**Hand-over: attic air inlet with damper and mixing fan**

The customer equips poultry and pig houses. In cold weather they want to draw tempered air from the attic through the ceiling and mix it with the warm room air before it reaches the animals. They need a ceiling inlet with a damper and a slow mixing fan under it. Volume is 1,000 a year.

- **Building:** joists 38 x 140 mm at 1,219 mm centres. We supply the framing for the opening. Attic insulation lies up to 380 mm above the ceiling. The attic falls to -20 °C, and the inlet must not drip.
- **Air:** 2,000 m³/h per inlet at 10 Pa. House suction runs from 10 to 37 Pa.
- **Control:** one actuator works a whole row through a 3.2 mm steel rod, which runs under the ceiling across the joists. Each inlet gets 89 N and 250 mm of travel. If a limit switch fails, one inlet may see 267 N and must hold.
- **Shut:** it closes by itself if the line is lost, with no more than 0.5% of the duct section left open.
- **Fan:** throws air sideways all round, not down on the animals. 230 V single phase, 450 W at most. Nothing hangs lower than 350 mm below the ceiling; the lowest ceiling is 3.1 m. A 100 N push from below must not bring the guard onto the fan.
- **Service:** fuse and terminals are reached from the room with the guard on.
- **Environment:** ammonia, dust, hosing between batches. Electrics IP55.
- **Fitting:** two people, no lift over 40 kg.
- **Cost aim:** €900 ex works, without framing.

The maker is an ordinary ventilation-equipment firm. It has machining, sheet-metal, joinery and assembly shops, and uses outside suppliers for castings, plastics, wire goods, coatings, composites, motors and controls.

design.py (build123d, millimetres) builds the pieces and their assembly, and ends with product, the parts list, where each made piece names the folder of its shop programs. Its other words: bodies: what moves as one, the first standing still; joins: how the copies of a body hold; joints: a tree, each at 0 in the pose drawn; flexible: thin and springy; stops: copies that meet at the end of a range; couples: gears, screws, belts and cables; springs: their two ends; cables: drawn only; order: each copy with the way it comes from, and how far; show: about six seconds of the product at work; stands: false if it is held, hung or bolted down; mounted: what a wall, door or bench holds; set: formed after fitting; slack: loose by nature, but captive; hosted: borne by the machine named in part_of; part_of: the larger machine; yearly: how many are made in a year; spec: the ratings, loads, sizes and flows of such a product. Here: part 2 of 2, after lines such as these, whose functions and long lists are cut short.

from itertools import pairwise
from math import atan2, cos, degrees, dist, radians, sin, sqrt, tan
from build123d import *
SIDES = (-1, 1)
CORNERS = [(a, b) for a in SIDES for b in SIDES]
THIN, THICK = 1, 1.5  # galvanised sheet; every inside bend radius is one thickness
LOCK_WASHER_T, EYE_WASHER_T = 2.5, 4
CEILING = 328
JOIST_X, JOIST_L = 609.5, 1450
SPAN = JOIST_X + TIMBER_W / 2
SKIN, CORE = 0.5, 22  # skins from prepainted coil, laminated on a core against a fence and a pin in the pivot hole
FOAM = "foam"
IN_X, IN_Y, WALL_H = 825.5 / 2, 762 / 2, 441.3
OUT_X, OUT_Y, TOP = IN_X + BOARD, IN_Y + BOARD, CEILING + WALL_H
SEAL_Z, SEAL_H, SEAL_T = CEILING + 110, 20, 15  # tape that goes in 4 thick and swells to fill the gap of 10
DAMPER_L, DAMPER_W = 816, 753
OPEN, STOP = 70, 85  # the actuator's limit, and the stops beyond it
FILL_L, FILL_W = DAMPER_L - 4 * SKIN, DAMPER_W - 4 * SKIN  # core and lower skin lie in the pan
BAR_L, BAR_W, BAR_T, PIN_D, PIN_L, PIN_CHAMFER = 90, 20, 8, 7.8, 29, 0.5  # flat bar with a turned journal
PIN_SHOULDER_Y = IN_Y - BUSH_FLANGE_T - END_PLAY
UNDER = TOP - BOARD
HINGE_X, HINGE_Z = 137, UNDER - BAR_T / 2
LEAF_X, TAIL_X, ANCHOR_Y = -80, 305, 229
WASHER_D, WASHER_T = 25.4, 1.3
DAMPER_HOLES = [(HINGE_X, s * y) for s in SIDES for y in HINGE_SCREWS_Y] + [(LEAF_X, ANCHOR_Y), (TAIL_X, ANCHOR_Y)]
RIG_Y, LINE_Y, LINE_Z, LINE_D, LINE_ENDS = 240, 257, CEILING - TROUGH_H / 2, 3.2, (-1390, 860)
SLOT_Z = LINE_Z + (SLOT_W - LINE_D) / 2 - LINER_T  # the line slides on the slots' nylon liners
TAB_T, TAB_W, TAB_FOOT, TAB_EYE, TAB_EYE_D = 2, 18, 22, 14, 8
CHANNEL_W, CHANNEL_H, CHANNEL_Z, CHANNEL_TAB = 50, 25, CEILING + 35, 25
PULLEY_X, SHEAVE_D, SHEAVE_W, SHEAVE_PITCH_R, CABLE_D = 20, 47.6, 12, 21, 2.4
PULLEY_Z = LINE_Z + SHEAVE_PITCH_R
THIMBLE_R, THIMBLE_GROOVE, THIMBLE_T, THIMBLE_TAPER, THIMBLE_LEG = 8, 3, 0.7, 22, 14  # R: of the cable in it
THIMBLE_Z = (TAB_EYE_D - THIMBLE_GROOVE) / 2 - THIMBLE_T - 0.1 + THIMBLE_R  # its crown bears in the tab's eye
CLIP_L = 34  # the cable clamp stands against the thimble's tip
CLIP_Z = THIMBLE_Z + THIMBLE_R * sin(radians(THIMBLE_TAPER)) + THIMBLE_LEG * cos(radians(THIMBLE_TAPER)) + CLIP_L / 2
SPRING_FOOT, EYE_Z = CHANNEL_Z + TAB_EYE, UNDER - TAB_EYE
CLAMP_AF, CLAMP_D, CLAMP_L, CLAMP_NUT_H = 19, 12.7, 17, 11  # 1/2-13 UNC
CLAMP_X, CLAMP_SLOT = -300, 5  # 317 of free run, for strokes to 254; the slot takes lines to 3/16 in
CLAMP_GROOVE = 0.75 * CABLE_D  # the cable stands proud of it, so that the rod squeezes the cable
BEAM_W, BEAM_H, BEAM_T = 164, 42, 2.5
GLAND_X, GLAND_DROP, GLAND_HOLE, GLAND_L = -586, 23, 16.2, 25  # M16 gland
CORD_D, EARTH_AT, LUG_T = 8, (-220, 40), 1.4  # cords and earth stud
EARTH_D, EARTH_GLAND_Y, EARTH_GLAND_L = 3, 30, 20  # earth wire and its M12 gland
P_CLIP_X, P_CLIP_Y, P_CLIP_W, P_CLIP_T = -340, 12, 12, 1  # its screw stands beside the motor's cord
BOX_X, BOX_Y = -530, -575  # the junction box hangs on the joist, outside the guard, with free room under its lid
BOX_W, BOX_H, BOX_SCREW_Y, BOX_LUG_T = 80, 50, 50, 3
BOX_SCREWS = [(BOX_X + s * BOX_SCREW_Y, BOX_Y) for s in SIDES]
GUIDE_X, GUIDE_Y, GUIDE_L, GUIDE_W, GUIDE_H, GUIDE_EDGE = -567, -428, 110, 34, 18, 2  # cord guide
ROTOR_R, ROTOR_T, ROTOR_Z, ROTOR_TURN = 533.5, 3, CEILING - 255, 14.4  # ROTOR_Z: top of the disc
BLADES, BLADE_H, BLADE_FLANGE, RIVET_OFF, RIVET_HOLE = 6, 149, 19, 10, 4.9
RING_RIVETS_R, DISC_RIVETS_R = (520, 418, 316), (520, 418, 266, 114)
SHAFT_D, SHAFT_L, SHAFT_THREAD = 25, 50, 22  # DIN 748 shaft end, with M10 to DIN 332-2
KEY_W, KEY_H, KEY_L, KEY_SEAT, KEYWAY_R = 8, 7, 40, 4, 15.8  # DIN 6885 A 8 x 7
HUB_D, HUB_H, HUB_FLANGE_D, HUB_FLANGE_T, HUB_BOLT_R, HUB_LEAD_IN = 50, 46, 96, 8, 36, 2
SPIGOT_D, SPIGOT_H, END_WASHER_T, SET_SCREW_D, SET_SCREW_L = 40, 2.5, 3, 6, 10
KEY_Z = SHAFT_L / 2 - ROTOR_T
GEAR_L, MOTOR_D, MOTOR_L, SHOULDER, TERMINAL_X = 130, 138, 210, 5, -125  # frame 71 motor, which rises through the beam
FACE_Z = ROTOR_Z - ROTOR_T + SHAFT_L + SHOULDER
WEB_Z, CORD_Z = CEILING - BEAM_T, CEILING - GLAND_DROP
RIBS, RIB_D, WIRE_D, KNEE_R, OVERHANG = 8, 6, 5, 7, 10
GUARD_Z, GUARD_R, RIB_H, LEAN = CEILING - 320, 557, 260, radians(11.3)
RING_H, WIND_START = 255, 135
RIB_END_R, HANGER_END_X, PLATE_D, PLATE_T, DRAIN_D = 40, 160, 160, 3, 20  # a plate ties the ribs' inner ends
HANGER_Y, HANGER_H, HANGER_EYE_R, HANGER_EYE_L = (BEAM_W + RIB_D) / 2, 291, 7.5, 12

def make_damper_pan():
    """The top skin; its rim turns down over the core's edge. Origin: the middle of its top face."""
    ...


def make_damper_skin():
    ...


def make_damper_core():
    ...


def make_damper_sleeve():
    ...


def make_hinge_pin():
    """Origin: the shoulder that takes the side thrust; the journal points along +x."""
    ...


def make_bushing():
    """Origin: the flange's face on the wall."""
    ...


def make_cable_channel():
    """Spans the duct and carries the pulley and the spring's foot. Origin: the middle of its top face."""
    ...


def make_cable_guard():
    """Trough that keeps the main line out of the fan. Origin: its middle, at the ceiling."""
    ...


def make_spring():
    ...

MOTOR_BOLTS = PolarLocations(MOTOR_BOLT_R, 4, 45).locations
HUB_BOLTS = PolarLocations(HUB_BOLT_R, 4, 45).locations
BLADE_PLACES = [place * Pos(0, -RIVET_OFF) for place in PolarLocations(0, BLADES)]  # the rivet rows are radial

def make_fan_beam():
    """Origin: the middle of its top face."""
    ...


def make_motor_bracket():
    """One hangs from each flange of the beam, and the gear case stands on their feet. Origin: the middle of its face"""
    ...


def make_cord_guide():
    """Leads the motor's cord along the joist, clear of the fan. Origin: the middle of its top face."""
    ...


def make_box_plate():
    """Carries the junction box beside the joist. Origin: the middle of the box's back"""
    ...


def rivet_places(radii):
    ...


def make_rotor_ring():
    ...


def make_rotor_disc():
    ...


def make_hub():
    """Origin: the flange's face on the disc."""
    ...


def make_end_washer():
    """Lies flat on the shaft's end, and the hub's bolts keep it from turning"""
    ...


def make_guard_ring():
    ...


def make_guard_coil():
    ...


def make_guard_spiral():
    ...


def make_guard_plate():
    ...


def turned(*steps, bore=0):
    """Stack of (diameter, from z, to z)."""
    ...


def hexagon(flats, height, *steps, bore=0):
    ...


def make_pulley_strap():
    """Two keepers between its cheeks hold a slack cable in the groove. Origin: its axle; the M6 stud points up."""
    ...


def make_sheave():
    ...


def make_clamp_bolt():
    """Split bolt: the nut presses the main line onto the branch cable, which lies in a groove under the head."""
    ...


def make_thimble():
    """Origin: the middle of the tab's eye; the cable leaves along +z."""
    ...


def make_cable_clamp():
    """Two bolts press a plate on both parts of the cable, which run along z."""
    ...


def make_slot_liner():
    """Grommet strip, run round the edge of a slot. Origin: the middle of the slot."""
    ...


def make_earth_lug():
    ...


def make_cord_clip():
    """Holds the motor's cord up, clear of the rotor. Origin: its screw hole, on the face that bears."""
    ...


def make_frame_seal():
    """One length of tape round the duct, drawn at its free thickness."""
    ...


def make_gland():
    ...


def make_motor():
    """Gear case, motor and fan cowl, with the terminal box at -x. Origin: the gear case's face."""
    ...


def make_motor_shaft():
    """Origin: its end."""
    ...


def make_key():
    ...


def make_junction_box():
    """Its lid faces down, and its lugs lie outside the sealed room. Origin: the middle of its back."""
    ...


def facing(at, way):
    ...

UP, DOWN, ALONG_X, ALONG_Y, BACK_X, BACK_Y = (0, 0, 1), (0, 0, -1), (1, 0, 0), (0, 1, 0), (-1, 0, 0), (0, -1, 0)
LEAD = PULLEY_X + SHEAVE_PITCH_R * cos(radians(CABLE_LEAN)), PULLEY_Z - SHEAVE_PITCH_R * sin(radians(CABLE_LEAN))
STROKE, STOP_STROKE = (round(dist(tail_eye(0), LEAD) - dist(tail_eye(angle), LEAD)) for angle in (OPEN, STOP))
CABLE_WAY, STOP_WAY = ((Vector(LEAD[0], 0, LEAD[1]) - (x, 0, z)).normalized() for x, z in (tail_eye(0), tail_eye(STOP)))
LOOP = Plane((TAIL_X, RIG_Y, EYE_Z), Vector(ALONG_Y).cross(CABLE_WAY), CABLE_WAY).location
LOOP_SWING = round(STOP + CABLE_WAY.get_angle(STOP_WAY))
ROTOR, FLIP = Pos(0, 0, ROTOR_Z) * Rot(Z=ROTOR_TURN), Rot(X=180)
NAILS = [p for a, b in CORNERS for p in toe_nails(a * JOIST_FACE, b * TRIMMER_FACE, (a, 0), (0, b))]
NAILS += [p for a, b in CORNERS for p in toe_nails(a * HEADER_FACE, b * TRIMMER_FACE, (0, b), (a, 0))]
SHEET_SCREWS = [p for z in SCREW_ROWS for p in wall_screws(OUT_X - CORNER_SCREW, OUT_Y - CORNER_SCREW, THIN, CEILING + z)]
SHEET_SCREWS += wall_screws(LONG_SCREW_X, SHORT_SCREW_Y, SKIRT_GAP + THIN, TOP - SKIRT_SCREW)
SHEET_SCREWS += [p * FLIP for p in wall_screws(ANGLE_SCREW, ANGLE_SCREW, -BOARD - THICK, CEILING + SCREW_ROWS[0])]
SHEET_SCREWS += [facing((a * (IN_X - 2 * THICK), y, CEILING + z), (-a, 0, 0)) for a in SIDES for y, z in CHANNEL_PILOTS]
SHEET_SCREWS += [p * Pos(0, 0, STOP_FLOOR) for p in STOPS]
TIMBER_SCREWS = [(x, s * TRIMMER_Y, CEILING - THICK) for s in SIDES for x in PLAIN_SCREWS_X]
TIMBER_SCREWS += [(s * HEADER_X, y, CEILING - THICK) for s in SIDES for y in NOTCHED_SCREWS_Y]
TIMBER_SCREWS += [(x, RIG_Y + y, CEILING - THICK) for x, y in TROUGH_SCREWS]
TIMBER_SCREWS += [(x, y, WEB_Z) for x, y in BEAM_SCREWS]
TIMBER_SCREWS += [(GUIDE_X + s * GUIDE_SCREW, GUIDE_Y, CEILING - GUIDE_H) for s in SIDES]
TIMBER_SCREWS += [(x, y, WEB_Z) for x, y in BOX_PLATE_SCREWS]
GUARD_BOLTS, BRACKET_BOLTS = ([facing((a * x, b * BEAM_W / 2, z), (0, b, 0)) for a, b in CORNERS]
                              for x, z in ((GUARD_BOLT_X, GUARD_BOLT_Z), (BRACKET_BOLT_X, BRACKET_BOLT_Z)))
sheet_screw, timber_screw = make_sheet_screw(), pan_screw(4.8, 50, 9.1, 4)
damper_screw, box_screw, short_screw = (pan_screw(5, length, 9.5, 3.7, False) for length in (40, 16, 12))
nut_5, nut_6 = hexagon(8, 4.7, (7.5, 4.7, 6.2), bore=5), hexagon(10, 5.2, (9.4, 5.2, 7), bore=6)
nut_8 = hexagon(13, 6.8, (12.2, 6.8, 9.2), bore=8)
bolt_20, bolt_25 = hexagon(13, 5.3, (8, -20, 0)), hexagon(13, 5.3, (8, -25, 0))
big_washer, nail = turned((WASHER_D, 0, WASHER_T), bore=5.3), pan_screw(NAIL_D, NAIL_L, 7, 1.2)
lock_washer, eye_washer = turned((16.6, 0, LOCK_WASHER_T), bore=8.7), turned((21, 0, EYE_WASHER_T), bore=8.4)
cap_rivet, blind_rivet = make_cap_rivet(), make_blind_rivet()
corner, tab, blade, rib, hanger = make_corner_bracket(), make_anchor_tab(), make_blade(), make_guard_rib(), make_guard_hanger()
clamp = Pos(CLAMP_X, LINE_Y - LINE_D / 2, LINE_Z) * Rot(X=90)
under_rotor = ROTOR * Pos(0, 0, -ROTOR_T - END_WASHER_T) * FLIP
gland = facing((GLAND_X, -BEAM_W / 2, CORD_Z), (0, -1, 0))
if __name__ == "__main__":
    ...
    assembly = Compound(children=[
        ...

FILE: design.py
        Pos(0, 0, SEAL_Z) * make_frame_seal(),  # Frame seal-1
        *[facing(at, DOWN) * timber_screw for at in TIMBER_SCREWS],  # Timber screw
        *[facing((HINGE_X, s * IN_Y, HINGE_Z), (0, s, 0)) * make_bushing() for s in SIDES],  # Bushing
        Pos(0, 0, TOP) * make_damper_pan(),  # Damper pan-1
        Pos(0, -FILL_W / 2, UNDER) * make_damper_skin(),  # Damper skin-1

        Pos(0, -FILL_W / 2, UNDER + SKIN) * make_damper_core(),  # Damper core-1
        *[Pos(x, y, UNDER + SKIN) * make_damper_sleeve() for x, y in DAMPER_HOLES],  # Damper sleeve
        *[Pos(HINGE_X, s * PIN_SHOULDER_Y, HINGE_Z) * Rot(Z=s * 90) * make_hinge_pin() for s in SIDES],  # Hinge pin
        *[Pos(x, ANCHOR_Y, UNDER) * Rot(Y=180) * tab for x in (LEAF_X, TAIL_X)],  # Anchor tab
        Pos(LEAF_X, ANCHOR_Y, CHANNEL_Z) * tab,  # Anchor tab-3
        *[Pos(x, y, UNDER - (BAR_T if x == HINGE_X else TAB_T)) * FLIP * damper_screw for x, y in DAMPER_HOLES],  # Damper screw
        *[Pos(x, y, TOP) * big_washer for x, y in DAMPER_HOLES],  # Damper washer
        *[Pos(x, y, TOP + WASHER_T) * nut_5 for x, y in DAMPER_HOLES],  # Locknut M5
        Pos(LEAF_X, ANCHOR_Y, CHANNEL_Z + TAB_T) * short_screw,  # Tab screw-1
        Pos(LEAF_X, ANCHOR_Y, CHANNEL_Z - THICK) * FLIP * nut_5,  # Locknut M5-7
        Pos(0, RIG_Y, CHANNEL_Z) * make_cable_channel(),  # Cable channel-1
        Pos(LEAF_X, RIG_Y, SPRING_FOOT) * make_spring(),  # Spring-1
        Pos(PULLEY_X, RIG_Y, PULLEY_Z) * make_pulley_strap(),  # Pulley strap-1
        Pos(PULLEY_X, RIG_Y, PULLEY_Z) * Rot(X=90) * make_sheave(),  # Sheave-1
        Pos(PULLEY_X, RIG_Y, CHANNEL_Z) * nut_6,  # Locknut M6-1
        LOOP * make_thimble(),  # Thimble-1
        LOOP * Pos(0, 0, CLIP_Z) * make_cable_clamp(),  # Cable clamp-1
        Pos(0, RIG_Y, CEILING) * make_cable_guard(),  # Cable guard-1
        *[Pos(s * (SPAN - THICK / 2), RIG_Y, SLOT_Z) * make_slot_liner() for s in SIDES],  # Slot liner
        facing((0, LINE_Y, LINE_Z), ALONG_X) * turned((LINE_D, *LINE_ENDS)),  # Main line-1
        clamp * make_clamp_bolt(),  # Line clamp bolt-1
        clamp * Pos(0, 0, -LINE_D) * FLIP * Rot(Z=30) * hexagon(CLAMP_AF, CLAMP_NUT_H, bore=CLAMP_D),  # Line clamp nut-1
        Pos(0, 0, CEILING) * make_fan_beam(),  # Fan beam-1
        *[Pos(0, 0, FACE_Z) * Rot(Z=a) * make_motor_bracket() for a in (180, 0)],  # Motor bracket
        Pos(0, 0, FACE_Z) * make_motor(),  # Motor-1
        *[Pos(0, 0, FACE_Z - BEAM_T) * place * FLIP * lock_washer for place in MOTOR_BOLTS],  # Lock washer
        *[Pos(0, 0, FACE_Z - BEAM_T - LOCK_WASHER_T) * place * FLIP * bolt_20 for place in MOTOR_BOLTS],  # Bolt M8x20
        *[place * bolt_20 for place in BRACKET_BOLTS],  # Bolt M8x20
        Pos(*EARTH_AT, WEB_Z) * make_earth_lug(),  # Earth lug-1
        Pos(*EARTH_AT, CEILING) * short_screw,  # Earth screw-1
        Pos(*EARTH_AT, WEB_Z - LUG_T) * FLIP * nut_5,  # Locknut M5-8
        Pos(BOX_X, BOX_Y, WEB_Z) * make_box_plate(),  # Box plate-1
        Pos(BOX_X, BOX_Y, WEB_Z) * Rot(Z=90) * make_junction_box(),  # Junction box-1
        *[Pos(*at, WEB_Z - BOX_LUG_T) * FLIP * box_screw for at in BOX_SCREWS],  # Box screw
        *[Pos(*at, CEILING) * nut_5 for at in BOX_SCREWS],  # Locknut M5
        Pos(P_CLIP_X, P_CLIP_Y, WEB_Z) * make_cord_clip(),  # Cord clip-1
        Pos(P_CLIP_X, P_CLIP_Y, CEILING) * short_screw,  # Clip screw-1
        Pos(P_CLIP_X, P_CLIP_Y, WEB_Z - 2 * P_CLIP_T) * FLIP * nut_5,  # Locknut M5-11
        gland * make_gland(),  # Gland-1
        gland * Pos(0, 0, -BEAM_T) * FLIP * hexagon(22, 5, bore=16),  # Gland nut-1
        Pos(GUIDE_X, GUIDE_Y, CEILING) * make_cord_guide(),  # Cord guide-1
        ROTOR * Pos(0, 0, -ROTOR_T) * make_motor_shaft(),  # Motor shaft-1
        ROTOR * Pos(SHAFT_D / 2 - KEY_SEAT, 0, KEY_Z) * make_key(),  # Key-1
        ROTOR * make_hub(),  # Hub-1
        ROTOR * facing((SHAFT_D / 2 - KEY_SEAT + KEY_H + SET_SCREW_L, 0, KEY_Z), ALONG_X) * turned((SET_SCREW_D, -SET_SCREW_L, 0)),  # Set screw-1

        ROTOR * Pos(0, 0, -ROTOR_T - END_WASHER_T) * make_end_washer(),  # End washer-1
        under_rotor * turned((21, 0, LOCK_WASHER_T), bore=10.7),  # Lock washer M10-1
        under_rotor * Pos(0, 0, LOCK_WASHER_T) * hexagon(16, 6.4, (10, -25, 0)),  # Bolt M10x25-1
        ROTOR * Pos(0, 0, -ROTOR_T) * make_rotor_disc(),  # Rotor disc-1
        ROTOR * Pos(0, 0, BLADE_H) * make_rotor_ring(),  # Rotor ring-1
        *[ROTOR * place * blade for place in BLADE_PLACES],  # Blade
        *[ROTOR * place * Pos(0, 0, -ROTOR_T) * FLIP * blind_rivet for place in rivet_places(DISC_RIVETS_R)],  # Blind rivet
        *[ROTOR * place * Pos(0, 0, BLADE_H + ROTOR_T) * blind_rivet for place in rivet_places(RING_RIVETS_R)],  # Blind rivet
        *[under_rotor * place * bolt_25 for place in HUB_BOLTS],  # Bolt M8x25

        *[ROTOR * place * Pos(0, 0, HUB_FLANGE_T) * nut_8 for place in HUB_BOLTS],  # Locknut M8
        Pos(0, 0, GUARD_Z + RING_H) * make_guard_ring(),  # Guard ring-1
        Pos(0, 0, GUARD_Z) * make_guard_coil(),  # Guard coil-1
        Pos(0, 0, GUARD_Z) * make_guard_spiral(),  # Guard spiral-1
        Pos(0, 0, GUARD_Z - RIB_D / 2 - PLATE_T) * make_guard_plate(),  # Guard plate-1
        *[Pos(0, 0, GUARD_Z) * place * rib for place in PolarLocations(0, RIBS)],  # Guard rib
        *[Rot(Z=a) * Pos(0, s * HANGER_Y, GUARD_Z) * hanger for a in (180, 0) for s in SIDES],  # Guard hanger
        *[place * Pos(0, 0, RIB_D) * eye_washer for place in GUARD_BOLTS],  # Eye washer
        *[place * Pos(0, 0, RIB_D + EYE_WASHER_T) * bolt_25 for place in GUARD_BOLTS],  # Bolt M8x25
        *[place * Pos(0, 0, -BEAM_T) * FLIP * nut_8 for place in GUARD_BOLTS],  # Locknut M8
        *[place * Pos(0, 0, -2 * BEAM_T) * FLIP * nut_8 for place in BRACKET_BOLTS],  # Locknut M8
    ])


def copies(name, first, last=None):
    return [f"{name}-{i}" for i in (range(first, last + 1) if last else range(1, first + 1))]


def made(material, finish, *names):
    return {name: {"folder": name.lower().replace(" ", "_"), "material": material, "finish": finish} for name in names}


def put(names, way=None, travel=60, **more):
    return {"put": names if isinstance(names, list) else [names], **({"from": way, "travel": travel} if way else {}), **more}


def driven(names, places, travel, *then):
    """Fasteners go in along their own axes; those that point alike share a step."""
    ways = {}
    for name, place in zip(names, places):
        ways.setdefault(tuple(round(v, 4) for v in Plane(place).z_dir), []).append(name)
    return [put(group, path=[Vector(way) * travel, *then]) for way, group in ways.items()]


def laminated(group, way, first, *layers):
    return {"group": group, "steps": [put(first), *[put(layer, way) for layer in layers]]}


GALVANISED = "galvanised steel DX51D"
STAINLESS = {"material": "stainless steel", "finish": "stainless steel"}
WINDINGS = ["Guard ring-1", "Guard coil-1", "Guard spiral-1"]
UPRIGHTS = copies("Guard rib", RIBS) + copies("Guard hanger", 4)
WALLS = [(kind, i) for kind in ("Long", "Short") for i in (1, 2)]
SCREW_NAMES = copies("Sheet screw", len(SHEET_SCREWS))
DISC_RIVETS, ALL_RIVETS = BLADES * len(DISC_RIVETS_R), BLADES * len(DISC_RIVETS_R + RING_RIVETS_R)
MOTOR = "inline helical gear motor 230 V 250 W 190 rpm IP55, input 450 W at most, face FT115, shaft 25x50, with capacitor, thermal cut-out and glands M16 and M12"
PULLEY = "pulley 1-7/8 in, nylon sheave in a stainless strap with cable keepers and M6 stud"
KEY_WAY = (cos(radians(ROTOR_TURN)), sin(radians(ROTOR_TURN)), 0)
HALF_LOOP = [(CABLE_D / 2, CLIP_Z + CLIP_L), (CABLE_D / 2, CLIP_Z - CLIP_L / 2), (THIMBLE_R, THIMBLE_Z)]

product = {
    "name": "Attic air inlet with damper and mixing fan",
    "yearly": 1000,
    "pieces": {
        **made("spruce", "spruce", "Joist", "Trimmer", "Header"),
        **made(GALVANISED, "white paint", "Long outer skin", "Long inner skin", "Short outer skin", "Short inner skin"),
        **made("aluminium 5052-H32", "white paint", "Damper pan", "Damper skin"),
        **made(FOAM, "white plastic", "Long core", "Short core", "Damper core"),
        **made(GALVANISED, "zinc steel", "Corner bracket", "Right rail", "Left rail", "Tail rail", "Leaf rail", "Plain angle",
               "Notched angle", "Cable channel", "Cable guard", "Fan beam", "Motor bracket"),
        **made("stainless steel 304", "stainless steel", "Hinge pin", "Anchor tab", "Spring", "End washer"),
        **made("acetal (POM)", "black plastic", "Bushing"),
        **made("HDPE", "black plastic", "Cord guide"),
        **made("aluminium 5052-H32", "aluminium", "Rotor disc", "Rotor ring", "Blade"),
        **made("aluminium 6061-T6", "aluminium", "Hub", "Damper sleeve"),
        **made("mild steel S235", "zinc steel", "Guard ring", "Guard coil", "Guard spiral", "Guard rib", "Guard hanger", "Guard plate"),
        **made(GALVANISED, "zinc steel", "Box plate"),
        "Nail": {"bought": "nail 3.4x75, ring shank, galvanised", "material": "steel"},
        "Sheet screw": {"bought": "self-drilling screw DIN 7504 K ST4.2x13", "material": "steel", "finish": "zinc steel",
                        "threads": [{"male": True, "d": 4.2, "pitch": -1.4, "from": [0, 0, 0], "to": [0, 0, -13]}]},
        "Timber screw": {"bought": "TAPPING 4.8x50"},
        "Frame seal": {"bought": "self-adhesive precompressed foam tape 20x15, for joints of 5 to 12", "material": "foam", "finish": "black rubber"},
        "Cap seal": {"bought": "self-adhesive PVC foam tape 12x1.5", "material": "foam", "finish": "black rubber"},
        "Damper stop": {"bought": "screw-on rubber bumper 20x15 with steel washer", "material": "rubber EPDM", "finish": "black rubber"},
        "Cap rivet": {"bought": "RIVET 4x2"},
        "Blind rivet": {"bought": "closed-end blind rivet 4.8x9.5, grip 3.5 to 5", "material": "aluminium", "finish": "aluminium", "set": True},
        "Damper screw": {"bought": "ISO7045 M5x40", **STAINLESS},
        **{name: {"bought": "ISO7045 M5x12", **STAINLESS} for name in ("Tab screw", "Earth screw", "Clip screw")},
        "Box screw": {"bought": "ISO7045 M5x16", **STAINLESS},
        "Set screw": {"bought": "ISO4026 M6x10", **STAINLESS},
        "Damper washer": {"bought": "fender washer 5.3x25.4x1.3", **STAINLESS},
        "Lock washer": {"bought": "wedge-lock washer pair 8.7x16.6x2.5", **STAINLESS},
        "Lock washer M10": {"bought": "wedge-lock washer pair 10.7x21x2.5", **STAINLESS},
        "Eye washer": {"bought": "heavy washer DIN 7349 8.4x21x4", **STAINLESS},  # bridges the hanger's wire eye
        **{f"Locknut M{d}": {"bought": f"ISO10511 M{d}", **STAINLESS} for d in (5, 6, 8)},
        **{f"Bolt {size}": {"bought": f"ISO4017 {size}", **STAINLESS} for size in ("M8x20", "M8x25", "M10x25")},
        "Key": {"bought": "parallel key DIN 6885 A 8x7x40", "material": "steel"},
        "Earth lug": {"bought": "toothed ring terminal M5 for 1.5 mm2", "material": "copper", "finish": "tin"},
        "Pulley strap": {"bought": PULLEY, **STAINLESS,
                         "threads": [{"male": True, "d": 6, "pitch": 1, "from": [0, 0, CHANNEL_Z - PULLEY_Z], "to": [0, 0, CHANNEL_Z - PULLEY_Z + 10.5]}]},
        "Sheave": {"bought": PULLEY, "material": "PA6", "finish": "white plastic"},
        "Thimble": {"bought": "wire rope thimble 3/32 in", **STAINLESS},
        "Cable clamp": {"bought": "duplex wire rope clip 3/32 in, two bolts", **STAINLESS},
        "Slot liner": {"bought": "nylon grommet strip for 1.5 mm sheet", "material": "PA6", "finish": "black plastic", "flexible": True},
        "Main line": {"bought": "rod 1/8 in, a length of the main line", **STAINLESS},
        "Line clamp bolt": {"bought": "split bolt 1/2-13 for cable", "material": "PA6-GF30", "finish": "black plastic",
                            "threads": [{"male": True, "d": CLAMP_D, "pitch": 1.95, "from": [0, 0, 0], "to": [0, 0, -CLAMP_L]}]},
        "Line clamp nut": {"bought": "nut 1/2-13 for split bolt", "material": "PA6-GF30", "finish": "black plastic",
                           "threads": [{"male": False, "d": CLAMP_D, "pitch": 1.95, "from": [0, 0, 0], "to": [0, 0, CLAMP_NUT_H]}]},
        "Motor": {"bought": MOTOR, "finish": "dark grey paint", "grams": 11000,
                  "threads": [{"male": False, "d": 8, "pitch": 1.25, "from": p.position, "to": p.position + (0, 0, 20)} for p in MOTOR_BOLTS]},
        "Motor shaft": {"bought": MOTOR, "material": "steel", "finish": "steel",
                        "threads": [{"male": False, "d": 10, "pitch": 1.5, "from": [0, 0, 0], "to": [0, 0, SHAFT_THREAD]}]},
        "Cord clip": {"bought": "nylon P-clip for 8 mm cable, M5 hole", "material": "PA6", "finish": "black plastic"},
        "Gland": {"bought": "GLAND M16"},
        "Gland nut": {"bought": "gland locknut M16x1.5", "material": "PA6", "finish": "black plastic",
                      "threads": [{"male": False, "d": 16, "pitch": 1.5, "from": [0, 0, 0], "to": [0, 0, 5]}]},
        "Junction box": {"bought": "junction box 80x80x50 230 V IP65 with 3-pole terminal, T 6.3 A fuse in the live, and two M16 glands",
                         "material": "PC", "finish": "grey plastic", "grams": 180},
    },
    "bodies": {
        "frame": ["Joist-1"],
        "damper": ["Damper pan-1", "Damper skin-1", "Damper core-1", *copies("Damper sleeve", 6), *copies("Hinge pin", 2), *copies("Anchor tab", 2),
                   *copies("Damper screw", 6), *copies("Damper washer", 6), *copies("Locknut M5", 6)],
        "loop": ["Thimble-1", "Cable clamp-1"],
        "line": ["Main line-1", "Line clamp bolt-1", "Line clamp nut-1"],
        "sheave": ["Sheave-1"],
        "rotor": ["Motor shaft-1", "Key-1", "Hub-1", "Set screw-1", "End washer-1", "Lock washer M10-1", "Bolt M10x25-1", "Rotor disc-1", "Rotor ring-1",
                  *copies("Blade", BLADES), *copies("Blind rivet", ALL_RIVETS), *copies("Bolt M8x25", 4), *copies("Locknut M8", 4)],
    },
    "joins": [
        *[[f"{kind} {face} skin-{i}", f"{kind} core-{i}", "glue"] for kind, i in WALLS for face in ("outer", "inner")],
        *[[skin, "Damper core-1", "glue"] for skin in ("Damper pan-1", "Damper skin-1")],
        *[[winding, rib, "weld"] for winding in WINDINGS for rib in UPRIGHTS],  # resistance welds at the crossings
        *[["Guard plate-1", rib, "weld"] for rib in copies("Guard rib", RIBS)],
        *[[f"{kind} outer skin-{i}", "Frame seal-1", "glue"] for kind, i in WALLS],
        *[[f"Long core-{i}", f"Cap seal-{i}", "glue"] for i in (1, 2)],
        ["Thimble-1", "Cable clamp-1", "tie"],  # the cable runs round the one and back into the other
        *[[rivet, "Rotor disc-1", "stake"] for rivet in copies("Blind rivet", DISC_RIVETS)],
        *[[rivet, "Rotor ring-1", "stake"] for rivet in copies("Blind rivet", DISC_RIVETS + 1, ALL_RIVETS)],
    ],
    "joints": [
        # The house's actuator, its limit switches and its hangers guide and hold the main line; paid out past 0, the cable goes slack
        {"name": "line", "type": "slide", "on": "frame", "moves": "line", "at": [CLAMP_X, LINE_Y, LINE_Z], "axis": BACK_X,
         "range": [0, STOP_STROKE], "hosted": True},
        {"name": "damper", "type": "hinge", "on": "frame", "moves": "damper", "at": [HINGE_X, 0, HINGE_Z], "axis": ALONG_Y, "range": [0, STOP]},
        # The thimble rocks in the tab's eye and stays in line with the cable
        {"name": "loop", "type": "hinge", "on": "damper", "moves": "loop", "at": LOOP.position, "axis": BACK_Y, "range": [0, LOOP_SWING], "slack": True},
        {"name": "sheave", "type": "hinge", "on": "frame", "moves": "sheave", "at": [PULLEY_X, RIG_Y, PULLEY_Z], "axis": ALONG_Y},
        {"name": "fan", "type": "hinge", "on": "frame", "moves": "rotor", "at": [0, 0, ROTOR_Z], "axis": DOWN},
    ],
    "couples": [
        {"follows": "damper", "drive": "line", "ratio": STOP / STOP_STROKE, "cable": True},  # the mean: it varies as the tail swings
    ],
    "stops": [
        {"joint": "damper", "at": 0, "between": ["Damper skin-1", "Right rail-1"]},  # all three ledges and the tail rail share this stop
        {"joint": "damper", "at": STOP, "between": ["Damper skin-1", "Damper stop-1"]},
    ],
    "springs": [{"copy": "Spring-1", "from": ["frame", [LEAF_X, RIG_Y, SPRING_FOOT]], "to": ["damper", [LEAF_X, RIG_Y, EYE_Z]]}],
    "cables": [
        {"d": CABLE_D, "finish": "stainless steel", "through": [  # branch cable, 3/32 in 7 x 19
            *[["loop", (LOOP * Pos(0, -y, z)).position, -CABLE_WAY] for y, z in HALF_LOOP],
            ["damper", (LOOP * Pos(0, 0, THIMBLE_Z - THIMBLE_R)).position, ALONG_Y],
            *[["loop", (LOOP * Pos(0, y, z)).position, CABLE_WAY] for y, z in HALF_LOOP[::-1]],
            ["frame", [LEAD[0], RIG_Y, LEAD[1]], CABLE_WAY],
            ["frame", [PULLEY_X, RIG_Y, LINE_Z], BACK_X],
            *[["line", [x, LINE_Y - LINE_D / 2 - CLAMP_GROOVE / 2, LINE_Z], BACK_X] for x in (CLAMP_X + CLAMP_AF, CLAMP_X - 90)]]},  # its tail takes up slack
        {"d": CORD_D, "finish": "black rubber", "through": [  # motor cord: live, neutral and earth
            *[["frame", [x, 0, CORD_Z], BACK_X] for x in (TERMINAL_X, TERMINAL_X - GLAND_L)],
            ["frame", [P_CLIP_X, 0, WEB_Z - P_CLIP_T - CORD_D / 2], BACK_X], ["frame", [GLAND_X + 60, 0, CORD_Z], BACK_X],
            *[["frame", [GLAND_X, y - BEAM_W / 2, CORD_Z], BACK_Y] for y in (10, -GLAND_L)], ["frame", [GLAND_X - 12, -BEAM_W / 2 - 60, CORD_Z - 8], BACK_Y],
            *[["frame", [GLAND_X, y, CEILING - GUIDE_H / 2], BACK_Y] for y in (-250, GUIDE_Y - GUIDE_W / 2)],
            *[["frame", [BOX_X, BOX_Y + BOX_W / 2 + y, CORD_Z], BACK_Y] for y in (GLAND_L, 0)]]},
        {"d": CORD_D, "finish": "black rubber", "through": [  # supply from the house's controller, through the lockable isolating switch on the wall
            *[["frame", [BOX_X, BOX_Y - BOX_W / 2 - y, CORD_Z], BACK_Y] for y in (0, GLAND_L)],
            ["frame", [-JOIST_X + 12, 40 - JOIST_L / 2, CEILING - CORD_D / 2], BACK_X]]},
        {"d": EARTH_D, "finish": "green plastic", "through": [  # earth wire from the motor's terminal box to the beam, which the guard is bolted to
            ["frame", [EARTH_AT[0] + 16, EARTH_AT[1], WEB_Z - 2], ALONG_X],
            *[["frame", [x, EARTH_GLAND_Y, CORD_Z], ALONG_X] for x in (TERMINAL_X - EARTH_GLAND_L, TERMINAL_X)]]},
    ],
    "order": [
        put("Joist-1"), put(copies("Trimmer", 2), DOWN, 150), put("Joist-2", ALONG_X), *driven(copies("Nail", 12), NAILS[:12], 90),
        put(copies("Header", 2), DOWN, 150), *driven(copies("Nail", 13, 24), NAILS[12:], 90),
        {"group": "inlet", "steps": [
            *[laminated(f"{kind} wall {i}", (0, 2 * i - 3, 0) if kind == "Long" else (2 * i - 3, 0, 0),
                        f"{kind} inner skin-{i}", f"{kind} core-{i}", f"{kind} outer skin-{i}") for kind, i in WALLS],
            put("@Short wall 1"), put("@Long wall 1", BACK_Y), put("@Long wall 2", ALONG_Y), put("@Short wall 2", ALONG_X),
            *[put(f"Corner bracket-{i}", way) for i, way in enumerate([(a, b, 0) for a, b in CORNERS], 1)],
            *driven(SCREW_NAMES[:24], SHEET_SCREWS[:24], 20),
            put("Bushing-1", ALONG_Y), put("Bushing-2", BACK_Y),
            {"group": "cap", "steps": [put("Right rail-1"), put(["Tail rail-1", "Leaf rail-1"], DOWN), put("Left rail-1", UP), put(copies("Cap rivet", 4), UP)]},
            put(copies("Cap seal", 2), UP), put("@cap", UP), *driven(SCREW_NAMES[24:32], SHEET_SCREWS[24:32], 20),
            laminated("damper", DOWN, "Damper pan-1", "Damper core-1", copies("Damper sleeve", 6), "Damper skin-1"),
            put("@damper", UP, 320, turn={"at": [HINGE_X, 0, HINGE_Z], "axis": ALONG_Y, "angle": 90}),
            put("Hinge pin-1", ALONG_Y), put("Hinge pin-2", BACK_Y), put(copies("Anchor tab", 2), DOWN),
            put(copies("Damper screw", 6), DOWN), put(copies("Damper washer", 6), UP), put(copies("Locknut M5", 6), UP),
            put("Damper stop-1", ALONG_Y), put("Damper stop-2", BACK_Y), *driven(SCREW_NAMES[44:], SHEET_SCREWS[44:], 40, (0, 0, -220)),
            put(copies("Plain angle", 2) + copies("Notched angle", 2), DOWN, 80), *driven(SCREW_NAMES[32:40], SHEET_SCREWS[32:40], 20, (0, 0, -90)),
            {"group": "channel", "steps": [put("Cable channel-1"), put("Anchor tab-3", UP), put("Tab screw-1", UP), put("Locknut M5-7", DOWN)]},
            put("@channel", DOWN, 80), *driven(SCREW_NAMES[40:44], SHEET_SCREWS[40:44], 20, (0, -80, 0), (0, 0, -90)),
            put("Spring-1", BACK_Y), put("Thimble-1", in_place="opened"), put("Cable clamp-1", path=[(0, -80, 0), (0, 0, -420)])]},
        put("@inlet", DOWN, 470), put(copies("Timber screw", 18), DOWN),
        put("Frame seal-1", in_place="wound"),  # fed into the gap from the attic
        put(["Pulley strap-1", "Sheave-1"], DOWN), put("Locknut M6-1", path=[(0, 0, 20), (0, -80, 0), (0, 0, -90)]),
        put("Cable guard-1", DOWN), put(copies("Timber screw", 19, 22), DOWN), put(copies("Slot liner", 2), in_place="wound"),
        put("Main line-1", BACK_X, 1550), put("Line clamp bolt-1", BACK_Y, 80), put("Line clamp nut-1", ALONG_Y),
        {"group": "drive", "steps": [put(["Motor-1", "Motor shaft-1"]), put(copies("Motor bracket", 2), DOWN, 260), put(copies("Lock washer", 4), DOWN),
                                     put(copies("Bolt M8x20", 4), DOWN), put("Fan beam-1", UP, 190),
                                     *driven(copies("Bolt M8x20", 5, 8), BRACKET_BOLTS, 30),
                                     *[put(nut, path=[(0, -16 * b, 0), (0, 0, -60), (60 * a, 0, 0)]) for nut, (a, b) in zip(copies("Locknut M8", 9, 12), CORNERS)],
                                     put("Gland-1", BACK_Y), put("Gland nut-1", ALONG_Y, 15),
                                     put(["Earth screw-1", "Clip screw-1"], UP), put(["Earth lug-1", "Cord clip-1"], DOWN),
                                     put(["Locknut M5-8", "Locknut M5-11"], DOWN),
                                     put("Key-1", KEY_WAY, 15)]},
        {"group": "box", "steps": [put("Box plate-1"), put("Junction box-1", DOWN), put(copies("Box screw", 2), DOWN), put(copies("Locknut M5", 9, 10), UP)]},
        put("@drive", DOWN, 160), put("Cord guide-1", DOWN), put("@box", DOWN), put(copies("Timber screw", 23, 34), DOWN),
        {"group": "rotor", "steps": [put("Rotor disc-1"), put(copies("Blade", BLADES), UP), put(copies("Blind rivet", DISC_RIVETS), DOWN),
                                     put("Rotor ring-1", UP), put(copies("Blind rivet", DISC_RIVETS + 1, ALL_RIVETS), UP),
                                     put("Hub-1", UP, 170), put("End washer-1", DOWN), put(copies("Bolt M8x25", 4), DOWN),
                                     put(copies("Locknut M8", 4), UP)]},
        put("@rotor", DOWN, 170), put("Set screw-1", KEY_WAY, 20), put("Lock washer M10-1", DOWN), put("Bolt M10x25-1", DOWN),
        {"group": "guard", "steps": [put([WINDINGS[2], "Guard plate-1"]), put(UPRIGHTS, UP), put(WINDINGS[:2], DOWN, 290)]},
        put("@guard", DOWN, 300),
        *driven(copies("Eye washer", 4), GUARD_BOLTS, 20), *driven(copies("Bolt M8x25", 5, 8), GUARD_BOLTS, 35),
        *[put(nut, path=[(0, -20 * b, 0), (40 * a, 0, 0)]) for nut, (a, b) in zip(copies("Locknut M8", 5, 8), CORNERS)],
    ],
    "show": [
        {"move": {"line": STROKE, "loop": LOOP_SWING * STROKE / STOP_STROKE, "sheave": degrees(STROKE / SHEAVE_PITCH_R)}, "seconds": 2},
        {"move": {"fan": 720}, "seconds": 2.5, "steady": True},
        {"move": {"line": 0, "loop": 0, "sheave": 0}, "seconds": 1.5},
    ],

    "spec": {
        "volts": 230, "watts": 250, "ip": 55,
        "work": [{"drive": "line", "by": "motor", "out": "damper", "travel": STOP, "rated": 89}],
        "loads": [{"joint": "line", "newtons": 267}, {"joint": "fan", "newton_metres": 13},
                  {"on": "Damper pan-1", "newtons": 23, "way": DOWN}],  # 37 Pa of house suction
        # The damper has no gasket: shut, about 0.15 % of the duct stays open, beside the hinge pins and over the tail's sides
        "flows": [{"of": "air", "bar": 0.0004, "in": [-(DAMPER_L / 2 + IN_X - 2 * THIN) / 2, -250, TOP - 10], "out": [-250, -250, CEILING + 20],
                   "open": {"line": STROKE}, "shut": {"line": 0}}],
    },
    "stands": False,
    "mounted": copies("Joist", 2),
    "part_of": "ventilation system of a livestock house",
}
